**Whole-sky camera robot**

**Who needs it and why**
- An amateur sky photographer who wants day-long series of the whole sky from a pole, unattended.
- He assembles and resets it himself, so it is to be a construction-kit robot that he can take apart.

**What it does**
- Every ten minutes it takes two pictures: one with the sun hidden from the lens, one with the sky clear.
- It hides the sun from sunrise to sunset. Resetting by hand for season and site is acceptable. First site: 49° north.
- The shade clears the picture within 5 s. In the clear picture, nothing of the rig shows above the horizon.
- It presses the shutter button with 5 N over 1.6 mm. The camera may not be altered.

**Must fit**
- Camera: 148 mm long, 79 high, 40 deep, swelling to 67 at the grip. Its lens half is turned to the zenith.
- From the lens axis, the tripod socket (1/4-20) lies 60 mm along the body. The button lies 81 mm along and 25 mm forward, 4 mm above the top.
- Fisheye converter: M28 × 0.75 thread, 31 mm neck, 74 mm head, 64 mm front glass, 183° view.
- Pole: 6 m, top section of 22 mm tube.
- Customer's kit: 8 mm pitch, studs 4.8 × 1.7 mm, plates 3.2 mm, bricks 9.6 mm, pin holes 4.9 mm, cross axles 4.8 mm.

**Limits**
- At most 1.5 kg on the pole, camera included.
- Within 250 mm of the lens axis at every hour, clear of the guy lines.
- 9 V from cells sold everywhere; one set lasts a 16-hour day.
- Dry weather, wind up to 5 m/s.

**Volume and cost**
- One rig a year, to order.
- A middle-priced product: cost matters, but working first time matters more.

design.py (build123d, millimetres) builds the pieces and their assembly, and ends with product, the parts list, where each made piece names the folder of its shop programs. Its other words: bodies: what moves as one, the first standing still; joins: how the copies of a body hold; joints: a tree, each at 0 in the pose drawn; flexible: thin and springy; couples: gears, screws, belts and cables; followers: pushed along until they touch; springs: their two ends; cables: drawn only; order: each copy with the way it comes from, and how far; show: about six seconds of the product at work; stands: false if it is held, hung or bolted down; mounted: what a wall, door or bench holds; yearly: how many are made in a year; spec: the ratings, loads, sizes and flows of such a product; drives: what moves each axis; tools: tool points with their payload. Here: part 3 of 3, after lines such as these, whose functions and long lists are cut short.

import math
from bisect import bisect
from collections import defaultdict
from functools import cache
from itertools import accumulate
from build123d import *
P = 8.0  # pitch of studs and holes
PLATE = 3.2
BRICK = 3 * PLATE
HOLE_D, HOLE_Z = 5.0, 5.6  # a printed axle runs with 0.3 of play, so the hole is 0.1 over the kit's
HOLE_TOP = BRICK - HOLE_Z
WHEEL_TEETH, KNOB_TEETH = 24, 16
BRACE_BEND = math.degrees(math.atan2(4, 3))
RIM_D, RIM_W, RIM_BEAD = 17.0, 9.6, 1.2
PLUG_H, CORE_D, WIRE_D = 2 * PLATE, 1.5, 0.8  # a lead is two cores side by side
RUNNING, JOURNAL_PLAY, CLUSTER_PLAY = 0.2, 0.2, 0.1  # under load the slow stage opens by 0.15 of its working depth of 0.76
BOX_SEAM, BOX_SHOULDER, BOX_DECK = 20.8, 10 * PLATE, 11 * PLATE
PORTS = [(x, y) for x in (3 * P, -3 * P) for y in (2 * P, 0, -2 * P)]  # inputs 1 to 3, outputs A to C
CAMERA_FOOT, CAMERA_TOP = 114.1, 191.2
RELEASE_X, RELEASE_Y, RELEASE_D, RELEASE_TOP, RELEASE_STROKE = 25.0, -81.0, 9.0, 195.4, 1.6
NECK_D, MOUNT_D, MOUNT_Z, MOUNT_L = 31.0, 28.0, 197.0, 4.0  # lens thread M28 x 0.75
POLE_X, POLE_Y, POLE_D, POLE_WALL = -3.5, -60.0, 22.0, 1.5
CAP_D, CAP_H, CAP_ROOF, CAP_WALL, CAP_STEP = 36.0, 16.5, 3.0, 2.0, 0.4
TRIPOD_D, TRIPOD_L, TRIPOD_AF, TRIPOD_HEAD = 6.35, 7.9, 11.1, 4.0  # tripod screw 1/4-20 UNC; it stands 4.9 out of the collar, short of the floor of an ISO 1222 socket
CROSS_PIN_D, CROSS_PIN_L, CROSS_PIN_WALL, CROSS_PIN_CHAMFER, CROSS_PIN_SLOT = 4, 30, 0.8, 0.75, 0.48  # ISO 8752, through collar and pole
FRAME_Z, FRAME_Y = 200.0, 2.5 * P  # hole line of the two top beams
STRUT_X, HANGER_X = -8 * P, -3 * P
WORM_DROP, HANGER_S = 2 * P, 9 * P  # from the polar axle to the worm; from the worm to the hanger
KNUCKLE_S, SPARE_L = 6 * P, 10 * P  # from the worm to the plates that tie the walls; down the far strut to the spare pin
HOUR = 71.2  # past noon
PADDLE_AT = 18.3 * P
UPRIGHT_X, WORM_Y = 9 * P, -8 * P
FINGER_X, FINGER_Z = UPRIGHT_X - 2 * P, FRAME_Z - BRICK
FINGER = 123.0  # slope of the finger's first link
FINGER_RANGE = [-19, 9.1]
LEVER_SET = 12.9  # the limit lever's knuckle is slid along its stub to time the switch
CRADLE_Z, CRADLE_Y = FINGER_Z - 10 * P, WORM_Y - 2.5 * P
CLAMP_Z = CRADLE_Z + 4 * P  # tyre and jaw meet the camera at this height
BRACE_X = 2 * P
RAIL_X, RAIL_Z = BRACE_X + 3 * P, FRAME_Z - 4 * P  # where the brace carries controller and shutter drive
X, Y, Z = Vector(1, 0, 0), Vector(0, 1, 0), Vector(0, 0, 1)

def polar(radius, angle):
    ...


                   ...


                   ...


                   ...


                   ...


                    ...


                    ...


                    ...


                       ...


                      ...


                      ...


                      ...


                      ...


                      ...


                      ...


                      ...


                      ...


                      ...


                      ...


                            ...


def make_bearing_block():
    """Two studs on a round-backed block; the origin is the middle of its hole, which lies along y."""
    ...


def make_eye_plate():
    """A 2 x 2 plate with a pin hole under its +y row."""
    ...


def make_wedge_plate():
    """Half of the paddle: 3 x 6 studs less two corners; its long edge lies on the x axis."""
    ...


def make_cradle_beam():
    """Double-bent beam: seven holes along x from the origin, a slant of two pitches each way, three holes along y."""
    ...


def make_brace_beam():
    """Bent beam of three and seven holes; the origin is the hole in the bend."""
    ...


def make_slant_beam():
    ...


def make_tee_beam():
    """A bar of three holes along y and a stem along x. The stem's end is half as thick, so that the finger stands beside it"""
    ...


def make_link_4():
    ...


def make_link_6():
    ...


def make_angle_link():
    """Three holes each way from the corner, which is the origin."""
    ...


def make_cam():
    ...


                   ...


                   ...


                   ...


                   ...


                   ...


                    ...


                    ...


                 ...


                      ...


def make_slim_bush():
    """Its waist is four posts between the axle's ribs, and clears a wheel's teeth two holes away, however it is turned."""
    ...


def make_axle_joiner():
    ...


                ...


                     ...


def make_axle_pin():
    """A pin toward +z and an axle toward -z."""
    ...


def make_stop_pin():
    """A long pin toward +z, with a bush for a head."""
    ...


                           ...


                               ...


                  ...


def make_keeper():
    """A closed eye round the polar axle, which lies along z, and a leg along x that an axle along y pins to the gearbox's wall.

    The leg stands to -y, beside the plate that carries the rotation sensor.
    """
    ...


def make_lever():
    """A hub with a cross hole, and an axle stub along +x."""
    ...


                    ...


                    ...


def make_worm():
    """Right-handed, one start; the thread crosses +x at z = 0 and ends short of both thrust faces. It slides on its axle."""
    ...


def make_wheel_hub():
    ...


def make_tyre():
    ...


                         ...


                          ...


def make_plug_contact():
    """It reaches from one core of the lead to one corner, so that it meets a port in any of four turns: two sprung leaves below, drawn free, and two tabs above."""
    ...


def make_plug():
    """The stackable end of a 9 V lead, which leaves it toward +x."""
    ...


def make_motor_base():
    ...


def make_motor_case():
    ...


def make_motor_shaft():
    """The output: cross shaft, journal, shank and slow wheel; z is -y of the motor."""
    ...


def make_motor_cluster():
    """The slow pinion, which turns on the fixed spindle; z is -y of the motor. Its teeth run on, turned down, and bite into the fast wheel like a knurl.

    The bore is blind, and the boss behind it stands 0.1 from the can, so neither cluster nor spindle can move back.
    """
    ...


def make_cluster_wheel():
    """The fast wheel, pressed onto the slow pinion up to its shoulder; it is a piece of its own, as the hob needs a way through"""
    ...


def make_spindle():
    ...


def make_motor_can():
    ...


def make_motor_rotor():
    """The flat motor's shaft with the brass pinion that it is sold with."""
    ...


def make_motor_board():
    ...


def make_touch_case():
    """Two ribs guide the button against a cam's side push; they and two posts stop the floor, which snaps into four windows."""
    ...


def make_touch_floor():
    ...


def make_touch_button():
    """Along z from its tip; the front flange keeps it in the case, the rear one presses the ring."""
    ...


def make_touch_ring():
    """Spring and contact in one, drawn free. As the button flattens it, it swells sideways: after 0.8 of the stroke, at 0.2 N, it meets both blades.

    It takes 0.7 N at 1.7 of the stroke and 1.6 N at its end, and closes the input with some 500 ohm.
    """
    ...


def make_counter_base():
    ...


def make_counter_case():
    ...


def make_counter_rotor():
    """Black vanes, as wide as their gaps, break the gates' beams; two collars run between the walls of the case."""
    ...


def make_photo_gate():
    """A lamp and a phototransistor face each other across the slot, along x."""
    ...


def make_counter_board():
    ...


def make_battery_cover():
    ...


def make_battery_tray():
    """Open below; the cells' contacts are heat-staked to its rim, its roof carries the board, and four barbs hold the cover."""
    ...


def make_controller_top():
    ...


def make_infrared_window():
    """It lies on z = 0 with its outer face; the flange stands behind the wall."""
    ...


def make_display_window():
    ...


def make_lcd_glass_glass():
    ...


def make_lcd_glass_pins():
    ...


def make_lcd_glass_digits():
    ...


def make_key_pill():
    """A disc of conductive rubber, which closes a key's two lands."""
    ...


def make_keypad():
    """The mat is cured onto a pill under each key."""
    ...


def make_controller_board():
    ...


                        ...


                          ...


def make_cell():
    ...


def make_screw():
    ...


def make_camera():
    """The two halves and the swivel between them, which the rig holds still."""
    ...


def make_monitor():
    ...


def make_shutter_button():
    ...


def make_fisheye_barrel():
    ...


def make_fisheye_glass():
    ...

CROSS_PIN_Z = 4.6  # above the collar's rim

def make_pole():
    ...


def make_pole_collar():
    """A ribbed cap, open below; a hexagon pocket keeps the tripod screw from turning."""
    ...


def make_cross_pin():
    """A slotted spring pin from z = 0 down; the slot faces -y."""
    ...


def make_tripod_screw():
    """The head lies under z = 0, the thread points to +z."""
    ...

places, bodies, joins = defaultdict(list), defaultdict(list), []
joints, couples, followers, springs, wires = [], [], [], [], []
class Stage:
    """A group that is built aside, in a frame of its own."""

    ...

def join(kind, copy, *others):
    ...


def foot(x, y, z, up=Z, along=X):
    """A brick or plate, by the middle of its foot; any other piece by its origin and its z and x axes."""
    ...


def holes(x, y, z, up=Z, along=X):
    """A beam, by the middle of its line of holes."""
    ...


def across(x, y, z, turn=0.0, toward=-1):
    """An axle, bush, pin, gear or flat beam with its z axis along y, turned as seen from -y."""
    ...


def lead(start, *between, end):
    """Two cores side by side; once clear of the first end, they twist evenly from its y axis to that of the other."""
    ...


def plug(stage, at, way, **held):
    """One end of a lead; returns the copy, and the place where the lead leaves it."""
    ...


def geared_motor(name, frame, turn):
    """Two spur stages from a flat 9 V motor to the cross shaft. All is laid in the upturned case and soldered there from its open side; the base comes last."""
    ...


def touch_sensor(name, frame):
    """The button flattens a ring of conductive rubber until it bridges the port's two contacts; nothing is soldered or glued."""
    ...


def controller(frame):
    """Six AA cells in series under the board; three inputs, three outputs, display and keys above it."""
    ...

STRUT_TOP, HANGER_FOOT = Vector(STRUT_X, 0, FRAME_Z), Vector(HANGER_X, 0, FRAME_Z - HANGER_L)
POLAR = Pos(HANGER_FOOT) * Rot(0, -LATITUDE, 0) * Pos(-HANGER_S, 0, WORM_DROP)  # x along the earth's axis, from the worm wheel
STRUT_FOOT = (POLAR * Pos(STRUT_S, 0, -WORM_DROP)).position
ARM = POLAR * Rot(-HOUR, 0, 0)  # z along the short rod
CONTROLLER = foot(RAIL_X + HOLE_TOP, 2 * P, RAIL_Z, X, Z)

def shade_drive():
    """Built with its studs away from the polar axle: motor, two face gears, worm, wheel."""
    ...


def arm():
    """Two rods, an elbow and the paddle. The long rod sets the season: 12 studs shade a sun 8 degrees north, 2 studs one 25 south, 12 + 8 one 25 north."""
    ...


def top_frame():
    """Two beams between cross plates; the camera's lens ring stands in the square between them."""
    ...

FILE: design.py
def shutter_drive():
    """The motor stands between two uprights and turns a worm; its wheel carries the finger and the limit lever."""
    box = Stage("shutter drive")
    put = box.put
    near, far, head_z = WORM_Y - 2.5 * P, WORM_Y + 2.5 * P, FINGER_Z + 2 * P
    motor_z, worm_turn = FINGER_Z - 5 * P, -WHEEL_TEETH * FINGER

    def upright(z):
        cos, sin = polar(1, worm_turn)
        return foot(UPRIGHT_X, WORM_Y, z, Z, Vector(cos, sin, 0))

    saddle = put("Brick 2x6", foot(UPRIGHT_X - HOLE_Z - BRICK, WORM_Y, motor_z + P, X, Y))
    posts = [put(f"Beam {studs}", holes(UPRIGHT_X, y, head_z + P - studs * P / 2, X, Z), X, press=saddle) for studs, y in ((12, near), (10, far))]

    def finger(reach, y, aside=0.0, turn=0.0):
        """A place on the finger: so far along its first link, so far square to it."""
        return across(FINGER_X, y, FINGER_Z, FINGER) * Location((reach, aside, 0), (0, 0, turn))

    hand = Stage("finger links")
    links = [hand.put("Link 4 grey", finger(0, near + k * P), -Y, "finger") for k in (0.75, 0.25)]
    rivets = [hand.put("Axle 2", finger(k * P, near + P), Y, "finger", press=links if k == 3 else []) for k in (1, 3)]
    angles = [hand.put("Angle link", finger(3 * P, near + k * P, 0, 90), Y, "finger", press=rivets) for k in (1.25, 1.75)]
    nail = hand.put("Axle 2 grey", finger(3 * P, near + P, 2 * P), -Y, "finger", press=angles)
    # A half bush meets the button, and keeps the links clear of the dial round it
    box.tip = hand.put("Half bush", finger(3 * P, near + 0.75 * P, 2 * P), -Y, "finger", press=nail)
    # The finger's axle is threaded on the bench, one piece at a time, and hung on the near upright before motor and worm go in
    skewer = Stage("finger axle")
    pivot = skewer.put("Axle 10 metal", finger(0, WORM_Y - P / 2), body="finger")
    wheel = skewer.put("Gear 24", finger(0, WORM_Y), Y, "finger", 60, press=pivot)
    # Bushes fill the axle from wall to wall, and take the worm's side thrust off the wheel's grip
    for piece, k in (("Half bush", -0.75), ("Bush", 1), ("Bush", 2), ("Half bush", 2.75)):
        skewer.put(piece, finger(0, WORM_Y + k * P), math.copysign(1, k) * Y, "finger", 60, press=pivot)
    # Worm and button both lift the axle: a T beam between wheel and finger holds it down by two pins, whose slits lie level
    pegs = [put("Pin", across(UPRIGHT_X, near + P / 2, FINGER_Z + side * P, 90), Y, travel=2 * P, snap=posts[0]) for side in (-1, 1)]
    tee = skewer.put("Tee beam", across(UPRIGHT_X, near + P, FINGER_Z, 180, 1), -Y, travel=60, snap=pegs)
    skewer.take(hand, -Y)
    join("press", pivot, *links)
    skewer.put("Half bush", finger(0, near - P / 4), -Y, "finger", press=pivot)
    box.take(skewer, step={"path": [[0, P + RUNNING, 0], [-8 * P, 0, 0]]})

    motor = geared_motor("finger", foot(UPRIGHT_X - HOLE_Z, WORM_Y, motor_z, X, -Y), worm_turn + 90)
    coupled = Stage("finger motor with joiner")
    coupled.take(motor)
    joiner = coupled.put("Axle joiner", upright(FINGER_Z - 2 * P), Z, "finger motor shaft", press=motor.shaft)
    box.take(coupled, X)
    join("press", motor.base, saddle)
    steady = put("Straight connector", foot(UPRIGHT_X, WORM_Y, head_z, Z, Y), X)
    for side in (-1, 1):
        spacer = put("Half bush", across(UPRIGHT_X, WORM_Y + side * 1.75 * P, head_z), X)
        stub = put("Axle 3", across(UPRIGHT_X, WORM_Y + side * 2 * P, head_z), side * Y, press=[steady, spacer])
        put("Half bush", across(UPRIGHT_X, WORM_Y + side * 3.25 * P, head_z), side * Y, press=stub)
    thread = put("Worm", upright(FINGER_Z), X, "finger motor shaft")  # PTFE grease for plastics on its thread, under the joiner, and in the bearings of both axles
    collar = put("Half bush", upright(head_z - 0.75 * P), X, "finger motor shaft")
    shaft = put("Axle 6", upright(FINGER_Z + P), Z, "finger motor shaft", 60, press=[joiner, collar])
    put("Half bush", upright(head_z + 0.75 * P), Z, "finger motor shaft", press=shaft)
    put("Gear 16", upright(head_z + 1.5 * P), Z, "finger motor shaft", press=shaft)
    put("Plate 2x6", foot(UPRIGHT_X + HOLE_TOP, WORM_Y, head_z, X, Y), X, press=posts)

    wall, wall_y, sill = Stage("shutter wall"), far + P, RAIL_Z + HOLE_TOP
    low = wall.put("Beam 6", holes(FINGER_X, wall_y, RAIL_Z - BRICK))
    mid = wall.put("Beam 4", holes(RAIL_X + P, wall_y, RAIL_Z), Z, press=low)
    shim = wall.put("Plate 1x4", foot(RAIL_X + P, wall_y, sill), Z, press=mid)
    step = wall.put("Plate 1x2", foot(RAIL_X, wall_y, sill + PLATE), Z, press=shim)
    wall.put("Beam 2", holes(RAIL_X, wall_y, RAIL_Z + 2 * P), Z, press=step)
    pier = wall.put("Brick 1x2", foot(FINGER_X, wall_y, sill + PLATE), Z, press=shim)
    high = wall.put("Beam 4", holes(FINGER_X + P, wall_y, FINGER_Z), Z, press=pier)
    pegs = [put("Pin", across(UPRIGHT_X, far + P / 2, z), Y, snap=posts[1]) for z in (RAIL_Z - BRICK, FINGER_Z)]
    box.take(wall, Y)
    join("snap", low, pegs[0])
    join("snap", high, pegs[1])

    limit, cheek_y, sensor_y = Stage("limit switch"), near - P, near - 2.5 * P
    beam_foot = FINGER_Z - HOLE_Z
    sensor_z = beam_foot - PLATE - PLUG_H - BRICK
    switch = touch_sensor("stroke", foot(UPRIGHT_X + P / 2, sensor_y, sensor_z))
    limit.take(switch)
    limit.put("Eye plate", foot(UPRIGHT_X, sensor_y, sensor_z - PLATE), -Z, press=switch.floor)
    seat, box.outlet = plug(limit, foot(UPRIGHT_X, sensor_y, sensor_z + BRICK), Z, press=switch.case)
    lintel = limit.put("Plate 2x2", foot(UPRIGHT_X, cheek_y - P / 2, beam_foot - PLATE), Z, press=seat)
    limit.put("Beam 4", holes(FINGER_X + P, cheek_y, FINGER_Z), Z, press=lintel)
    limit.put("Beam 2", holes(UPRIGHT_X, cheek_y - P, FINGER_Z), Z, press=lintel)
    box.take(limit, -Y)
    bolt = put("Axle 5", across(UPRIGHT_X, cheek_y, FINGER_Z), -Y, travel=60, press=tee)
    put("Bush", across(UPRIGHT_X, near - 3 * P, FINGER_Z), -Y, press=bolt)
    spacer = put("Bush", across(UPRIGHT_X, cheek_y, RAIL_Z - BRICK), X)
    put("Axle 3", across(UPRIGHT_X, cheek_y, RAIL_Z - BRICK), -Y, travel=60, press=spacer)

    # The jaw runs from the far upright to the camera's front, level with the tyre, and keeps the drive from leaning
    heel = put("Pin", across(UPRIGHT_X, far + P / 2, CLAMP_Z, 90), Y, snap=posts[1])
    jaw = put("Slant beam", across(UPRIGHT_X, wall_y, CLAMP_Z, 180), Y, snap=heel)
    # A second beam keeps it level, and ties the axle's far end down
    anchors = [put("Pin", across(FINGER_X, wall_y + P / 2, z), Y, snap=host) for z, host in ((RAIL_Z - BRICK, low), (CLAMP_Z, jaw))]
    put("Slant beam", across(FINGER_X, wall_y + P, FINGER_Z, -90), Y, snap=anchors)
    put("Half bush", finger(0, cheek_y - 0.75 * P), -Y, "finger", press=pivot)
    feeler = Stage("limit lever")
    lever = feeler.put("Lever", finger(0, sensor_y, 0, 90), body="finger")
    knuckle = finger(0, sensor_y, LEVER_SET) * foot(0, 0, 0, Y, -X)
    out = (Rot(knuckle.orientation) * Pos(X)).position
    socket = feeler.put("Axle connector", knuckle, (Rot(knuckle.orientation) * Pos(Z)).position, "finger", press=lever)
    prod = feeler.put("Axle 2", knuckle * foot(1.5 * P, 0, 0, X, Y), out, "finger", press=socket)
    toe = feeler.put("Bush", knuckle * foot(2 * P, 0, 0, X, Y), out, "finger", press=prod)  # a dab of the same grease where it slides on the button's tip
    box.take(feeler, -Y)
    join("press", lever, pivot)

    box.joint("finger", (FINGER_X, cheek_y, FINGER_Z), -Y, range=FINGER_RANGE)
    couples.append({"follows": "finger motor shaft", "drive": "finger", "ratio": WHEEL_TEETH, "between": [thread, wheel]})
    followers.append({"joint": "stroke button", "between": [switch.button, toe], "toward": -1})
    box.post, box.motor, box.sensor = posts[0], motor, switch
    return box


def cradle():
    """Two double-bent beams pass under the grip; a tyre presses on the camera's back."""
    bow = Stage("cradle")
    put, pad_x, lap_x = bow.put, UPRIGHT_X - 14 * P, UPRIGHT_X - 8 * P
    left = put("Cradle beam", across(lap_x + 2 * P, CRADLE_Y, CRADLE_Z, 180, 1))
    face = CRADLE_Y - P / 2
    pegs = [put("Axle pin", across(lap_x, face, CRADLE_Z, 0, 1), -Y, snap=left), put("Axle pin grey", across(lap_x + 2 * P, face, CRADLE_Z), -Y, press=left)]
    bow.right = put("Cradle beam", across(lap_x, CRADLE_Y - P, CRADLE_Z), -Y, press=pegs[0], snap=pegs[1:])
    put("Pin", across(lap_x + 3 * P, face, CRADLE_Z), Y, snap=bow.right)
    stub = put("Axle 3", across(pad_x, CRADLE_Y - P / 4, CLAMP_Z), -Y, press=left)
    pad = Stage("pad wheel")
    hub = pad.put("Wheel hub", across(pad_x, face - RIM_W / 2, CLAMP_Z))
    bow.tyre = pad.put("Tyre", across(pad_x, face - RIM_W / 2, CLAMP_Z), -Y, press=hub)
    bow.take(pad, -Y)
    join("press", hub, stub)
    return bow


rig = Stage("sky shooter")
shade, frame, shutter, bow, boom = shade_drive(), top_frame(), shutter_drive(), cradle(), arm()

# The shade drive hangs on two struts and two hangers; the latitude is set by pinning other holes, and is drawn at one setting
strut_way = (STRUT_FOOT - STRUT_TOP).normalized()
rig.take(frame)
hangers = []
for side, (strut_pin, hanger_pin), foot_pin in zip((-1, 1), frame.pins, shade.junctions):
    studs = 10 if side < 0 else 16
    middle = STRUT_TOP + (studs / 2 - 1) * P * strut_way
    strut = rig.put(f"Beam {studs}", holes(middle.X, side * 3.5 * P, middle.Z, Y.cross(strut_way), strut_way), side * Y, snap=[strut_pin, foot_pin])
    hangers.append(rig.put("Link 4", across(HANGER_X, side * 3.25 * P, FRAME_Z, -90), side * Y, press=hanger_pin))
    if side < 0:
        rig.take(shade, Y, 120)
# A link along the far beam keys the hanger's pin, so that the hangers can't swing and the triangle is rigid
rig.put("Link 4", across(HANGER_X, 3.75 * P, FRAME_Z), Y, press=[hanger_pin, frame.lock_pin])
spare = STRUT_TOP + SPARE_L * strut_way
rig.put("Pin grey", across(spare.X, 3 * P, spare.Z), -Y, travel=P + 1, snap=strut)  # it waits in the far strut for a higher latitude
# One axle through both hangers and slant beams is the third junction; two half bushes keep the beams apart
spacers = [rig.put("Half bush", across(HANGER_X, side * 1.75 * P, HANGER_FOOT.Z), X) for side in (-1, 1)]
rig.put("Axle 8 grey", across(HANGER_X, 0, HANGER_FOOT.Z), Y, travel=80, press=hangers + spacers)

# The controller sits on two rails; two long axles tie them to the brace and the shutter drive
brain, rack = controller(CONTROLLER), Stage("controller rack")
rack.take(brain)
rails = [rack.put(piece, holes(RAIL_X, y, z, X, Z), -X, press=brain.cover) for piece, y, z in (("Beam 8", -P / 2, RAIL_Z - P), ("Beam 10", FRAME_Y, RAIL_Z))]
# A pad under the far rail bears on the camera's lens half, so that the controller's weight can't swing the rack down
pad, pad_x = rails[1], RAIL_X - HOLE_Z
for piece, height in (("Plate 1x2", PLATE), ("Plate 1x2", PLATE), ("Brick 1x2", BRICK)):
    pad_x -= height
    pad = rack.put(piece, foot(pad_x, FRAME_Y, RAIL_Z + P, X, Z), -X, press=pad)
bolts = [rack.put("Axle 10", across(RAIL_X, -P / 2, z), -Y, travel=100) for z in (RAIL_Z, RAIL_Z + 2 * P)]
for bolt, z, spots in zip(bolts, (RAIL_Z, RAIL_Z + 2 * P), ((-1.5, -2.5), (-1.5, -3.5))):
    for k in spots:
        rack.put("Bush", across(RAIL_X, k * P, z), -Y, press=bolt)
rack.put("Half bush", across(RAIL_X, 3.25 * P, RAIL_Z + 2 * P), Y, press=bolts[1])
rail_pin = rack.put("Axle pin", across(RAIL_X, 3 * P, FRAME_Z), Y, snap=rails[1])
rack.put("Half bush", across(RAIL_X, 3.25 * P, FRAME_Z), Y, press=rail_pin)
rig.take(rack, Y, 120)
rig.put("Link 6", across(BRACE_X, 3.25 * P, FRAME_Z, -BRACE_BEND), Y)
rig.put("Link 4", across(BRACE_X, 3.75 * P, FRAME_Z), Y, press=[frame.stay_pin, rail_pin])
rig.put("Angle link", across(RAIL_X, 3.75 * P, RAIL_Z, 90), Y, press=bolts)  # it keys both axles; its free arm stays clear of the camera
rig.take(shutter, -Y, 80)
for bolt, z in zip(bolts, (RAIL_Z, RAIL_Z + 2 * P)):  # half bushes keep the shutter drive on both axles
    rig.put("Half bush", across(RAIL_X, -5.25 * P, z), step={"path": [[0, -P, 0], [-5 * P, 0, 0], [0, -12 * P, 0]]}, press=bolt)

# The camera comes from below, without its converter; the cradle closes under it
camera = Stage("camera")
case = camera.put("Camera", Location())
camera.put("Monitor", Location(), step="with", glue=case)  # one bought unit: the camera's shell holds it
release = camera.put("Shutter button", Location(), body="release", step="with")
camera.joint("release", (RELEASE_X, RELEASE_Y, CAMERA_TOP), -Z, "slide", range=[0, RELEASE_STROKE])
followers.append({"joint": "release", "between": [release, shutter.tip], "toward": -1})
rig.take(camera, -Z, 160)
cradle_pin = rig.put("Axle pin grey", across(UPRIGHT_X, CRADLE_Y - P / 2, CRADLE_Z + 4 * P, 0, 1), -Y, snap=shutter.post)
rig.take(bow, -Y)
join("press", cradle_pin, bow.right)
for k in (2, 3):
    rig.put("Stop pin", across(UPRIGHT_X, CRADLE_Y - 1.5 * P, CRADLE_Z + k * P, 0, 1), -Y, press=bow.right, snap=shutter.post)
converter = rig.put("Fisheye barrel", Location(), Z)
rig.put("Fisheye glass", Location(), step="with", glue=converter)  # one bought unit: a threaded ring holds it
rig.take(boom, (Rot(ARM.orientation) * Pos(Z)).position)
join("press", boom.root, shade.hub)

mast = Stage("pole", Pos(POLE_X, POLE_Y))
collar = mast.put("Pole collar", Pos(0, 0, CAMERA_FOOT - CAP_H))
mast.put("Tripod screw", Pos(0, 0, CAMERA_FOOT - CAP_ROOF), -Z, press=collar)
pole = mast.put("Pole", Location(), -Z, press=collar)
mast.put("Cross pin", foot(CROSS_PIN_L / 2, 0, CAMERA_FOOT - CAP_H + CROSS_PIN_Z, X, Y), X, press=[pole, collar])
rig.take(mast, -Z)

# Plugs and leads; the noon sensor's lead is too short, and is lengthened by a second one
_, shade_plug = plug(rig, shade.motor.port * Rot(0, 0, 180), shade.motor.way(Z), press=shade.motor.case)
_, noon_plug = plug(rig, shade.sensor.port * Rot(0, 0, 180), shade.sensor.way(Z), press=shade.sensor.case)
_, finger_plug = plug(rig, shutter.motor.port, X, press=shutter.motor.case)
input_1, input_2, input_3, output_a, output_b = [plug(rig, CONTROLLER * Location((x, y, BOX_DECK), (0, 0, 180)), X, press=brain.top)[1] for x, y in PORTS[:5]]
COUPLING = Pos(-22.5, 10, 59.5) * Rot(0, 0, -22) * Rot(0, -11, 0) * Rot(-142, 0, 0)
first, socket = plug(rig, COUPLING, Y)
_, extension = plug(rig, COUPLING * Location((0, 0, PLUG_H), (0, 0, 180)), Plane(COUPLING).z_dir, press=first)

lead(shade_plug, (-36.5, -8, 99), (-29, -7, 95.5), (-15, -4, 86), (10, 1, 74), (31, 6, 74), (47, 11, 85), (67, 14, 103), (81, 16, 120), end=output_b)
lead(finger_plug, (90, -82, 150), (96.5, -84, 136), (95, -75, 126), (91, -50, 122), (86.5, -24, 122), (84, -7, 123), end=output_a)
lead(shade.counter.outlet, *[(POLAR * Pos(-s * P, 3 * P, -WORM_DROP)).position for s in (2.6, 3, 3.75)], (-92, 27, 87), (-76, 30, 78), (-46, 26, 73), (-10, 26, 68.5), (21, 26, 67), (41, 28, 69), (57, 30, 82), (77, 32, 102), (90, 32, 128),
     (90.5, 32, 156), end=input_3)
lead(noon_plug, (-112.5, 3, 85), (-116, 12, 88.5), (-112, 21, 83), (-101, 23, 67), (-85, 22, 58), (-66, 20, 53), (-46, 21, 48), end=extension)
lead(socket, (-3, 7, 61.5), (13, 9, 68), (36, 16, 72), (53, 20, 85), (74, 22, 104), (90, 21, 128), (90.5, 17, 156), end=input_2)
lead(shutter.outlet, (89, -103, 179), (96, -96, 172), (98, -84, 158), (101, -62, 146), (99, -35, 146), (92, -9, 158), (84, 0, 174), end=input_1)


if __name__ == "__main__":
    assembly = Compound(children=[
        *[at * make_beam_2() for at in places["Beam 2"]],  # Beam 2
        *[at * make_beam_4() for at in places["Beam 4"]],  # Beam 4
        *[at * make_beam_6() for at in places["Beam 6"]],  # Beam 6
        *[at * make_beam_8() for at in places["Beam 8"]],  # Beam 8
        *[at * make_beam_10() for at in places["Beam 10"]],  # Beam 10
        *[at * make_beam_12() for at in places["Beam 12"]],  # Beam 12
        *[at * make_beam_16() for at in places["Beam 16"]],  # Beam 16
        *[at * make_bearing_block() for at in places["Bearing block"]],  # Bearing block
        *[at * make_axle_brick() for at in places["Axle brick"]],  # Axle brick
        *[at * make_brick_1x2() for at in places["Brick 1x2"]],  # Brick 1x2
        *[at * make_brick_2x4() for at in places["Brick 2x4"]],  # Brick 2x4
        *[at * make_brick_2x6() for at in places["Brick 2x6"]],  # Brick 2x6
        *[at * make_plate_1x2() for at in places["Plate 1x2"]],  # Plate 1x2
        *[at * make_plate_1x2() for at in places["Plate 1x2 black"]],  # Plate 1x2 black
        *[at * make_plate_1x4() for at in places["Plate 1x4"]],  # Plate 1x4
        *[at * make_plate_1x6() for at in places["Plate 1x6"]],  # Plate 1x6
        *[at * make_plate_2x2() for at in places["Plate 2x2"]],  # Plate 2x2
        *[at * make_plate_2x3() for at in places["Plate 2x3"]],  # Plate 2x3
        *[at * make_plate_2x3() for at in places["Plate 2x3 black"]],  # Plate 2x3 black
        *[at * make_plate_2x4() for at in places["Plate 2x4"]],  # Plate 2x4
        *[at * make_plate_2x4() for at in places["Plate 2x4 black"]],  # Plate 2x4 black
        *[at * make_plate_2x6() for at in places["Plate 2x6"]],  # Plate 2x6
        *[at * make_plate_2x6() for at in places["Plate 2x6 black"]],  # Plate 2x6 black
        *[at * make_plate_2x6() for at in places["Plate 2x6 blue"]],  # Plate 2x6 blue
        *[at * make_open_stud_plate() for at in places["Open stud plate"]],  # Open stud plate
        *[at * make_eye_plate() for at in places["Eye plate"]],  # Eye plate
        *[at * make_wedge_plate() for at in places["Wedge plate"]],  # Wedge plate
        *[at * make_cradle_beam() for at in places["Cradle beam"]],  # Cradle beam
        *[at * make_brace_beam() for at in places["Brace beam"]],  # Brace beam
        *[at * make_slant_beam() for at in places["Slant beam"]],  # Slant beam
        *[at * make_tee_beam() for at in places["Tee beam"]],  # Tee beam
        *[at * make_link_4() for at in places["Link 4"]],  # Link 4
        *[at * make_link_4() for at in places["Link 4 grey"]],  # Link 4 grey
        *[at * make_link_6() for at in places["Link 6"]],  # Link 6
        *[at * make_angle_link() for at in places["Angle link"]],  # Angle link
        *[at * make_cam() for at in places["Cam"]],  # Cam
        *[at * make_axle_2() for at in places["Axle 2"]],  # Axle 2
        *[at * make_axle_2() for at in places["Axle 2 grey"]],  # Axle 2 grey
        *[at * make_axle_3() for at in places["Axle 3"]],  # Axle 3
        *[at * make_axle_5() for at in places["Axle 5"]],  # Axle 5
        *[at * make_axle_6() for at in places["Axle 6"]],  # Axle 6
        *[at * make_axle_8() for at in places["Axle 8"]],  # Axle 8
        *[at * make_axle_8() for at in places["Axle 8 grey"]],  # Axle 8 grey
        *[at * make_axle_10() for at in places["Axle 10"]],  # Axle 10
        *[at * make_axle_10() for at in places["Axle 10 metal"]],  # Axle 10 metal
        *[at * make_axle_12() for at in places["Axle 12"]],  # Axle 12
        *[at * make_axle_12() for at in places["Axle 12 grey"]],  # Axle 12 grey
        *[at * make_bush() for at in places["Bush"]],  # Bush
        *[at * make_half_bush() for at in places["Half bush"]],  # Half bush
        *[at * make_slim_bush() for at in places["Slim bush"]],  # Slim bush
        *[at * make_axle_joiner() for at in places["Axle joiner"]],  # Axle joiner
        *[at * make_pin() for at in places["Pin"]],  # Pin
        *[at * make_pin() for at in places["Pin grey"]],  # Pin grey
        *[at * make_long_pin() for at in places["Long pin"]],  # Long pin
        *[at * make_axle_pin() for at in places["Axle pin"]],  # Axle pin
        *[at * make_axle_pin() for at in places["Axle pin grey"]],  # Axle pin grey
        *[at * make_stop_pin() for at in places["Stop pin"]],  # Stop pin
        *[at * make_axle_connector() for at in places["Axle connector"]],  # Axle connector
        *[at * make_straight_connector() for at in places["Straight connector"]],  # Straight connector
        *[at * make_elbow() for at in places["Elbow"]],  # Elbow
        *[at * make_keeper() for at in places["Keeper"]],  # Keeper
        *[at * make_lever() for at in places["Lever"]],  # Lever
        *[at * make_gear_24() for at in places["Gear 24"]],  # Gear 24
        *[at * make_gear_16() for at in places["Gear 16"]],  # Gear 16
        *[at * make_worm() for at in places["Worm"]],  # Worm
        *[at * make_wheel_hub() for at in places["Wheel hub"]],  # Wheel hub
        *[at * make_tyre() for at in places["Tyre"]],  # Tyre
        *[at * make_port_contact() for at in places["Port contact"]],  # Port contact
        *[at * make_motor_base() for at in places["Motor base"]],  # Motor base
        *[at * make_motor_case() for at in places["Motor case"]],  # Motor case
        *[at * make_motor_shaft() for at in places["Motor shaft"]],  # Motor shaft
        *[at * make_motor_cluster() for at in places["Motor cluster"]],  # Motor cluster
        *[at * make_cluster_wheel() for at in places["Cluster wheel"]],  # Cluster wheel
        *[at * make_motor_board() for at in places["Motor board"]],  # Motor board
        *[at * make_touch_case() for at in places["Touch case"]],  # Touch case
        *[at * make_touch_floor() for at in places["Touch floor"]],  # Touch floor
        *[at * make_touch_button() for at in places["Touch button"]],  # Touch button
        *[at * make_touch_ring() for at in places["Touch ring"]],  # Touch ring
        *[at * make_touch_contact() for at in places["Touch contact"]],  # Touch contact
        *[at * make_counter_base() for at in places["Counter base"]],  # Counter base
        *[at * make_counter_case() for at in places["Counter case"]],  # Counter case
        *[at * make_counter_rotor() for at in places["Counter rotor"]],  # Counter rotor
        *[at * make_counter_board() for at in places["Counter board"]],  # Counter board
        *[at * make_controller_top() for at in places["Controller top"]],  # Controller top
        *[at * make_battery_tray() for at in places["Battery tray"]],  # Battery tray
        *[at * make_battery_cover() for at in places["Battery cover"]],  # Battery cover
        *[at * make_infrared_window() for at in places["Infrared window"]],  # Infrared window
        *[at * make_display_window() for at in places["Display window"]],  # Display window
        *[at * make_keypad() for at in places["Keypad"]],  # Keypad
        *[at * make_controller_board() for at in places["Controller board"]],  # Controller board
        *[at * make_cell_bridge() for at in places["Cell bridge"]],  # Cell bridge
        *[at * make_cell_terminal() for at in places["Cell terminal"]],  # Cell terminal
        *[at * make_pole() for at in places["Pole"]],  # Pole
        *[at * make_pole_collar() for at in places["Pole collar"]],  # Pole collar
        *[at * make_plug() for at in places["Plug"]],  # Plug
        *[at * make_plug_contact() for at in places["Plug contact"]],  # Plug contact
        *[at * make_motor_can() for at in places["Motor can"]],  # Motor can
        *[at * make_motor_rotor() for at in places["Motor rotor"]],  # Motor rotor
        *[at * make_spindle() for at in places["Spindle"]],  # Spindle
        *[at * make_photo_gate() for at in places["Photo gate"]],  # Photo gate
        *[at * make_key_pill() for at in places["Key pill"]],  # Key pill
        *[at * make_lcd_glass_glass() for at in places["Display glass"]],  # Display glass
        *[at * make_lcd_glass_pins() for at in places["Display pins"]],  # Display pins
        *[at * make_lcd_glass_digits() for at in places["Display digits"]],  # Display digits
        *[at * make_cell() for at in places["Cell"]],  # Cell
        *[at * make_screw() for at in places["Screw"]],  # Screw
        *[at * make_camera() for at in places["Camera"]],  # Camera
        *[at * make_monitor() for at in places["Monitor"]],  # Monitor
        *[at * make_shutter_button() for at in places["Shutter button"]],  # Shutter button
        *[at * make_fisheye_barrel() for at in places["Fisheye barrel"]],  # Fisheye barrel
        *[at * make_fisheye_glass() for at in places["Fisheye glass"]],  # Fisheye glass
        *[at * make_cross_pin() for at in places["Cross pin"]],  # Cross pin
        *[at * make_tripod_screw() for at in places["Tripod screw"]],  # Tripod screw
    ])


NYLON, RESIN = "PA12", "resin"
ALUMINIUM = "aluminium 6061-T6"  # the finger's axle, the polar axle and the arm's two rods: nylon would twist, and break at a stall
BLACK, GREY, DARK, WHITE = "#161a17 plastic", "#aaa893 plastic", "#66634f plastic", "white plastic"
YELLOW, BLUE, GREEN, BOARD = "#eda51c plastic", "#1287b8 plastic", "#1f7a35 plastic", "#1c5a2e plastic"
CAMERA, FISHEYE, FLAT_MOTOR = "swivel digital camera with its four AA cells", "fisheye converter 183 degrees, M28", "flat DC motor 9 V 1 W, 21 x 8, with pinion"
DISPLAY, LEAD = "segment LCD glass 4 digits, 12 pins at 2, 36 x 20", "9 V two-core lead 0.5 A with stackable 2 x 2 plugs"
PRESS = [{"move": {"finger": FINGER_RANGE[1]}, "seconds": 0.35}, {"move": {"finger": -8}, "seconds": 0.35}]


def made(folder, material, finish, **more):
    return {"folder": folder, "material": material, "finish": finish, **more}


def thread(male, d, pitch, start, end):
    return [{"male": male, "d": d, "pitch": pitch, "from": start, "to": end}]


product = {
    "name": "Sky shooter, a construction-kit robot for whole-sky photographs",
    "yearly": 1,  # a one-off, built by its user round one camera
    "pieces": {
        "Beam 2": made("beam_2", NYLON, BLACK),
        "Beam 4": made("beam_4", NYLON, BLACK),
        "Beam 6": made("beam_6", NYLON, BLACK),
        "Beam 8": made("beam_8", NYLON, BLACK),
        "Beam 10": made("beam_10", NYLON, BLACK),
        "Beam 12": made("beam_12", NYLON, BLACK),
        "Beam 16": made("beam_16", NYLON, BLACK),
        "Bearing block": made("bearing_block", NYLON, GREY),
        "Axle brick": made("axle_brick", NYLON, GREEN),
        "Brick 1x2": made("brick_1x2", NYLON, BLACK),
        "Brick 2x4": made("brick_2x4", NYLON, GREY),
        "Brick 2x6": made("brick_2x6", NYLON, GREY),
        "Plate 1x2": made("plate_1x2", NYLON, GREY),
        "Plate 1x2 black": made("plate_1x2", NYLON, BLACK),
        "Plate 1x4": made("plate_1x4", NYLON, GREY),
        "Plate 1x6": made("plate_1x6", NYLON, GREY),
        "Plate 2x2": made("plate_2x2", NYLON, GREY),
        "Plate 2x3": made("plate_2x3", NYLON, GREY),
        "Plate 2x3 black": made("plate_2x3", NYLON, BLACK),
        "Plate 2x4": made("plate_2x4", NYLON, GREY),
        "Plate 2x4 black": made("plate_2x4", NYLON, BLACK),
        "Plate 2x6": made("plate_2x6", NYLON, GREY),
        "Plate 2x6 black": made("plate_2x6", NYLON, BLACK),
        "Plate 2x6 blue": made("plate_2x6", NYLON, BLUE),
        "Open stud plate": made("open_stud_plate", NYLON, GREY),
        "Eye plate": made("eye_plate", NYLON, GREY),
        "Wedge plate": made("wedge_plate", NYLON, GREEN),
        "Cradle beam": made("cradle_beam", NYLON, YELLOW),
        "Brace beam": made("brace_beam", NYLON, YELLOW),
        "Slant beam": made("slant_beam", NYLON, BLACK),
        "Tee beam": made("tee_beam", NYLON, GREY),
        "Link 4": made("link_4", NYLON, BLACK),
        "Link 4 grey": made("link_4", NYLON, GREY),
        "Link 6": made("link_6", NYLON, BLACK),
        "Angle link": made("angle_link", NYLON, GREY),
        "Cam": made("cam", NYLON, GREY),
        "Axle 2": made("axle_2", NYLON, BLACK),
        "Axle 2 grey": made("axle_2", NYLON, GREY),
        "Axle 3": made("axle_3", NYLON, BLACK),
        "Axle 5": made("axle_5", NYLON, BLACK),
        "Axle 6": made("axle_6", NYLON, BLACK),
        "Axle 8": made("axle_8", NYLON, BLACK),
        "Axle 8 grey": made("axle_8", NYLON, GREY),
        "Axle 10": made("axle_10", NYLON, BLACK),
        "Axle 10 metal": made("axle_10_metal", ALUMINIUM, "#161a17 anodised aluminium"),
        "Axle 12": made("axle_12", ALUMINIUM, "#161a17 anodised aluminium"),
        "Axle 12 grey": made("axle_12", ALUMINIUM, "#7d7468 anodised aluminium"),
        "Bush": made("bush", NYLON, GREY),
        "Half bush": made("half_bush", NYLON, GREY),
        "Slim bush": made("slim_bush", NYLON, GREY),
        "Axle joiner": made("axle_joiner", NYLON, GREY),
        "Pin": made("pin", NYLON, BLACK),
        "Pin grey": made("pin", NYLON, GREY),
        "Long pin": made("long_pin", NYLON, BLACK),
        "Axle pin": made("axle_pin", NYLON, BLACK),
        "Axle pin grey": made("axle_pin", NYLON, GREY),
        "Stop pin": made("stop_pin", NYLON, BLUE),
        "Axle connector": made("axle_connector", NYLON, GREY),
        "Straight connector": made("straight_connector", NYLON, BLUE),
        "Elbow": made("elbow", NYLON, GREY),
        "Keeper": made("keeper", NYLON, GREY),
        "Lever": made("lever", NYLON, GREY),
        "Gear 24": made("gear_24", NYLON, GREY),
        "Gear 16": made("gear_16", NYLON, GREY),
        "Worm": made("worm", NYLON, GREY),
        "Wheel hub": made("wheel_hub", NYLON, YELLOW),
        "Tyre": made("tyre", "rubber EPDM", "black rubber"),
        "Port contact": made("port_contact", "phosphor bronze", "nickel"),
        "Motor base": made("motor_base", NYLON, GREY),
        "Motor case": made("motor_case", NYLON, GREY),
        "Motor shaft": made("motor_shaft", NYLON, BLACK),
        "Motor cluster": made("motor_cluster", "brass C360", "brass"),
        "Cluster wheel": made("cluster_wheel", "acetal (POM)", WHITE),
        "Motor board": made("motor_board", "FR4", BOARD),
        "Touch case": made("touch_case", NYLON, GREY),
        "Touch floor": made("touch_floor", NYLON, GREY),
        "Touch button": made("touch_button", NYLON, YELLOW),
        "Touch ring": made("touch_ring", "silicone", "black rubber"),
        "Touch contact": made("touch_contact", "phosphor bronze", "nickel"),
        "Counter base": made("counter_base", NYLON, BLUE),
        "Counter case": made("counter_case", NYLON, BLUE),
        "Counter rotor": made("counter_rotor", NYLON, BLACK),
        "Counter board": made("counter_board", "FR4", BOARD),
        "Controller top": made("controller_top", NYLON, YELLOW),
        "Battery tray": made("battery_tray", NYLON, DARK, set=True),
        "Battery cover": made("battery_cover", NYLON, DARK),
        "Infrared window": made("infrared_window", RESIN, "#2a0d10 plastic"),
        "Display window": made("display_window", RESIN, "clear"),
        "Keypad": made("keypad", "silicone", "grey rubber"),
        "Controller board": made("controller_board", "FR4", BOARD),
        "Cell bridge": made("cell_bridge", "stainless spring steel 301", "nickel", flexible=True),
        "Cell terminal": made("cell_terminal", "stainless spring steel 301", "nickel", flexible=True),
        "Pole": made("pole", "aluminium 6063-T6", "#8a7348 anodised aluminium"),
        "Pole collar": made("pole_collar", NYLON, BLACK),
        "Plug": {"bought": LEAD, "material": "ABS", "finish": BLACK, "grams": 1.6},
        "Plug contact": {"bought": LEAD, "material": "phosphor bronze", "finish": "nickel", "grams": 0.1, "flexible": True},
        "Motor can": {"bought": FLAT_MOTOR, "material": "steel", "finish": "zinc steel", "grams": 16},
        "Motor rotor": {"bought": FLAT_MOTOR, "material": "brass", "finish": "brass", "grams": 0.2},
        "Spindle": {"bought": "ISO2338 1.2x20"},
        "Photo gate": {"bought": "slotted photo interrupter GP1S092HCPIF, gap 2", "material": "PPS-GF40", "finish": "black plastic", "grams": 0.05},
        "Key pill": {"bought": "carbon contact pill 3 x 0.8, conductive silicone", "material": "silicone", "finish": "black rubber", "grams": 0.007},
        "Display glass": {"bought": DISPLAY, "material": "glass", "finish": "grey glass", "grams": 4.6},
        "Display pins": {"bought": DISPLAY, "material": "tinned bronze", "finish": "tin", "grams": 0.42},
        "Display digits": {"bought": DISPLAY, "material": "polariser film", "finish": "black plastic", "grams": 0.0041},
        "Cell": {"bought": "CELL AA", "grams": 23},
        "Screw": {"bought": "TAPPING 2.2x9.5"},
        "Camera": {"bought": CAMERA, "material": "magnesium", "finish": "#2c3029 paint", "grams": 486,
                   "threads": thread(False, TRIPOD_D, 1.27, [POLE_X, POLE_Y, CAMERA_FOOT], [POLE_X, POLE_Y, CAMERA_FOOT + 6]) + thread(False, MOUNT_D, 0.75, [0, 0, MOUNT_Z], [0, 0, CAMERA_TOP])},
        "Monitor": {"bought": CAMERA, "material": "glass", "finish": "#0c1412 plastic", "grams": 3},
        "Shutter button": {"bought": CAMERA, "material": "ABS", "finish": "chrome", "grams": 1},
        "Fisheye barrel": {"bought": FISHEYE, "material": "aluminium", "finish": "#24261c paint", "grams": 175,
                           "threads": thread(True, MOUNT_D, 0.75, [0, 0, MOUNT_Z], [0, 0, MOUNT_Z - MOUNT_L])},
        "Fisheye glass": {"bought": FISHEYE, "material": "glass", "finish": "grey glass", "grams": 30},
        "Cross pin": {"bought": "slotted spring pin ISO 8752 4 x 30, heavy duty, 11.24 kN", "material": "spring steel", "finish": "oiled spring steel", "grams": 1.77},
        "Tripod screw": {"bought": "hexagon bolt 1/4-20 UNC x 5/16", "material": "steel", "finish": "zinc steel", "grams": 5,
                         "threads": thread(True, TRIPOD_D, 1.27, [0, 0, 0], [0, 0, TRIPOD_L])},
    },
    "bodies": {"frame": [], **bodies},
    "joins": joins,
    "joints": joints,
    "couples": couples,
    "followers": followers,
    "springs": springs,
    # 0.0225 N m working and 0.055 stalled at each motor's shaft, 220 rpm under load; 24 to 1 by a greased worm that passes three tenths
    "drives": [{"joint": "shade", "by": shade.motor.drive, "rated": 0.15, "peak": 0.37, "speed": 55},
               {"joint": "finger", "by": shutter.motor.drive, "rated": 0.16, "peak": 0.39, "speed": 55}],
    "tools": [{"on": boom.tip, "at": boom.point(PADDLE_AT, 0, 0), "payload_kg": 0}, {"on": shutter.tip, "at": [RELEASE_X, RELEASE_Y, RELEASE_TOP], "payload_kg": 0}],

    # Rails: 9 V from six AA cells through a 1.5 A fuse; 5 V, 50 mA from the regulator for logic and inputs; the camera has cells of its own, which are not drawn
    # Output A, bridge limited to 500 mA: finger motor, 120 mA working and 340 mA stalled. Output B, likewise: shade motor. Output C is free.
    # Each motor's thermistor holds 125 mA and trips at 290 mA, so it cuts a stall back.
    # Input 1: the finger's stroke sensor. Input 2: the noon sensor, over two leads. Input 3: the rotation sensor, fed 8 V between readings; its plug may go on either way round.
    # The stroke sensor reads the finger itself, past the twist of its axle, and closes before the shutter button is fully down. From there the bridge holds the motor at 4.5 V:
    # it stalls at 170 mA and 0.19 N m, which is 5 N on the button once cradle and finger have given, and is reversed after a second.
    # Each is one two-core lead. There is no brake, as both worms lock; the run key and the power key stop the motors.
    "cables": wires,
    "order": rig.steps,
    "show": [{"move": {"shade": HOUR, "finger": -8}, "seconds": 1.3}, *PRESS, {"move": {"shade": -45}, "seconds": 2.1}, *PRESS, {"move": {"shade": 0}, "seconds": 0.9}, *PRESS],
    "stands": False,
    "mounted": [pole],  # the heading is set by turning the pole, which is drawn fixed
    "spec": {"grams": 1350, "volts": 9,  # about 1.3 kg for rig and camera, and the pole's top; an estimate
             "work": [{"drive": "finger", "by": "motor", "out": "release", "travel": RELEASE_STROKE, "newtons": 5, "rated": 160}],
             "loads": [{"on": shutter.tip, "newtons": 5, "way": [0, 0, 1], "at": [RELEASE_X, RELEASE_Y, RELEASE_TOP]}]},
}
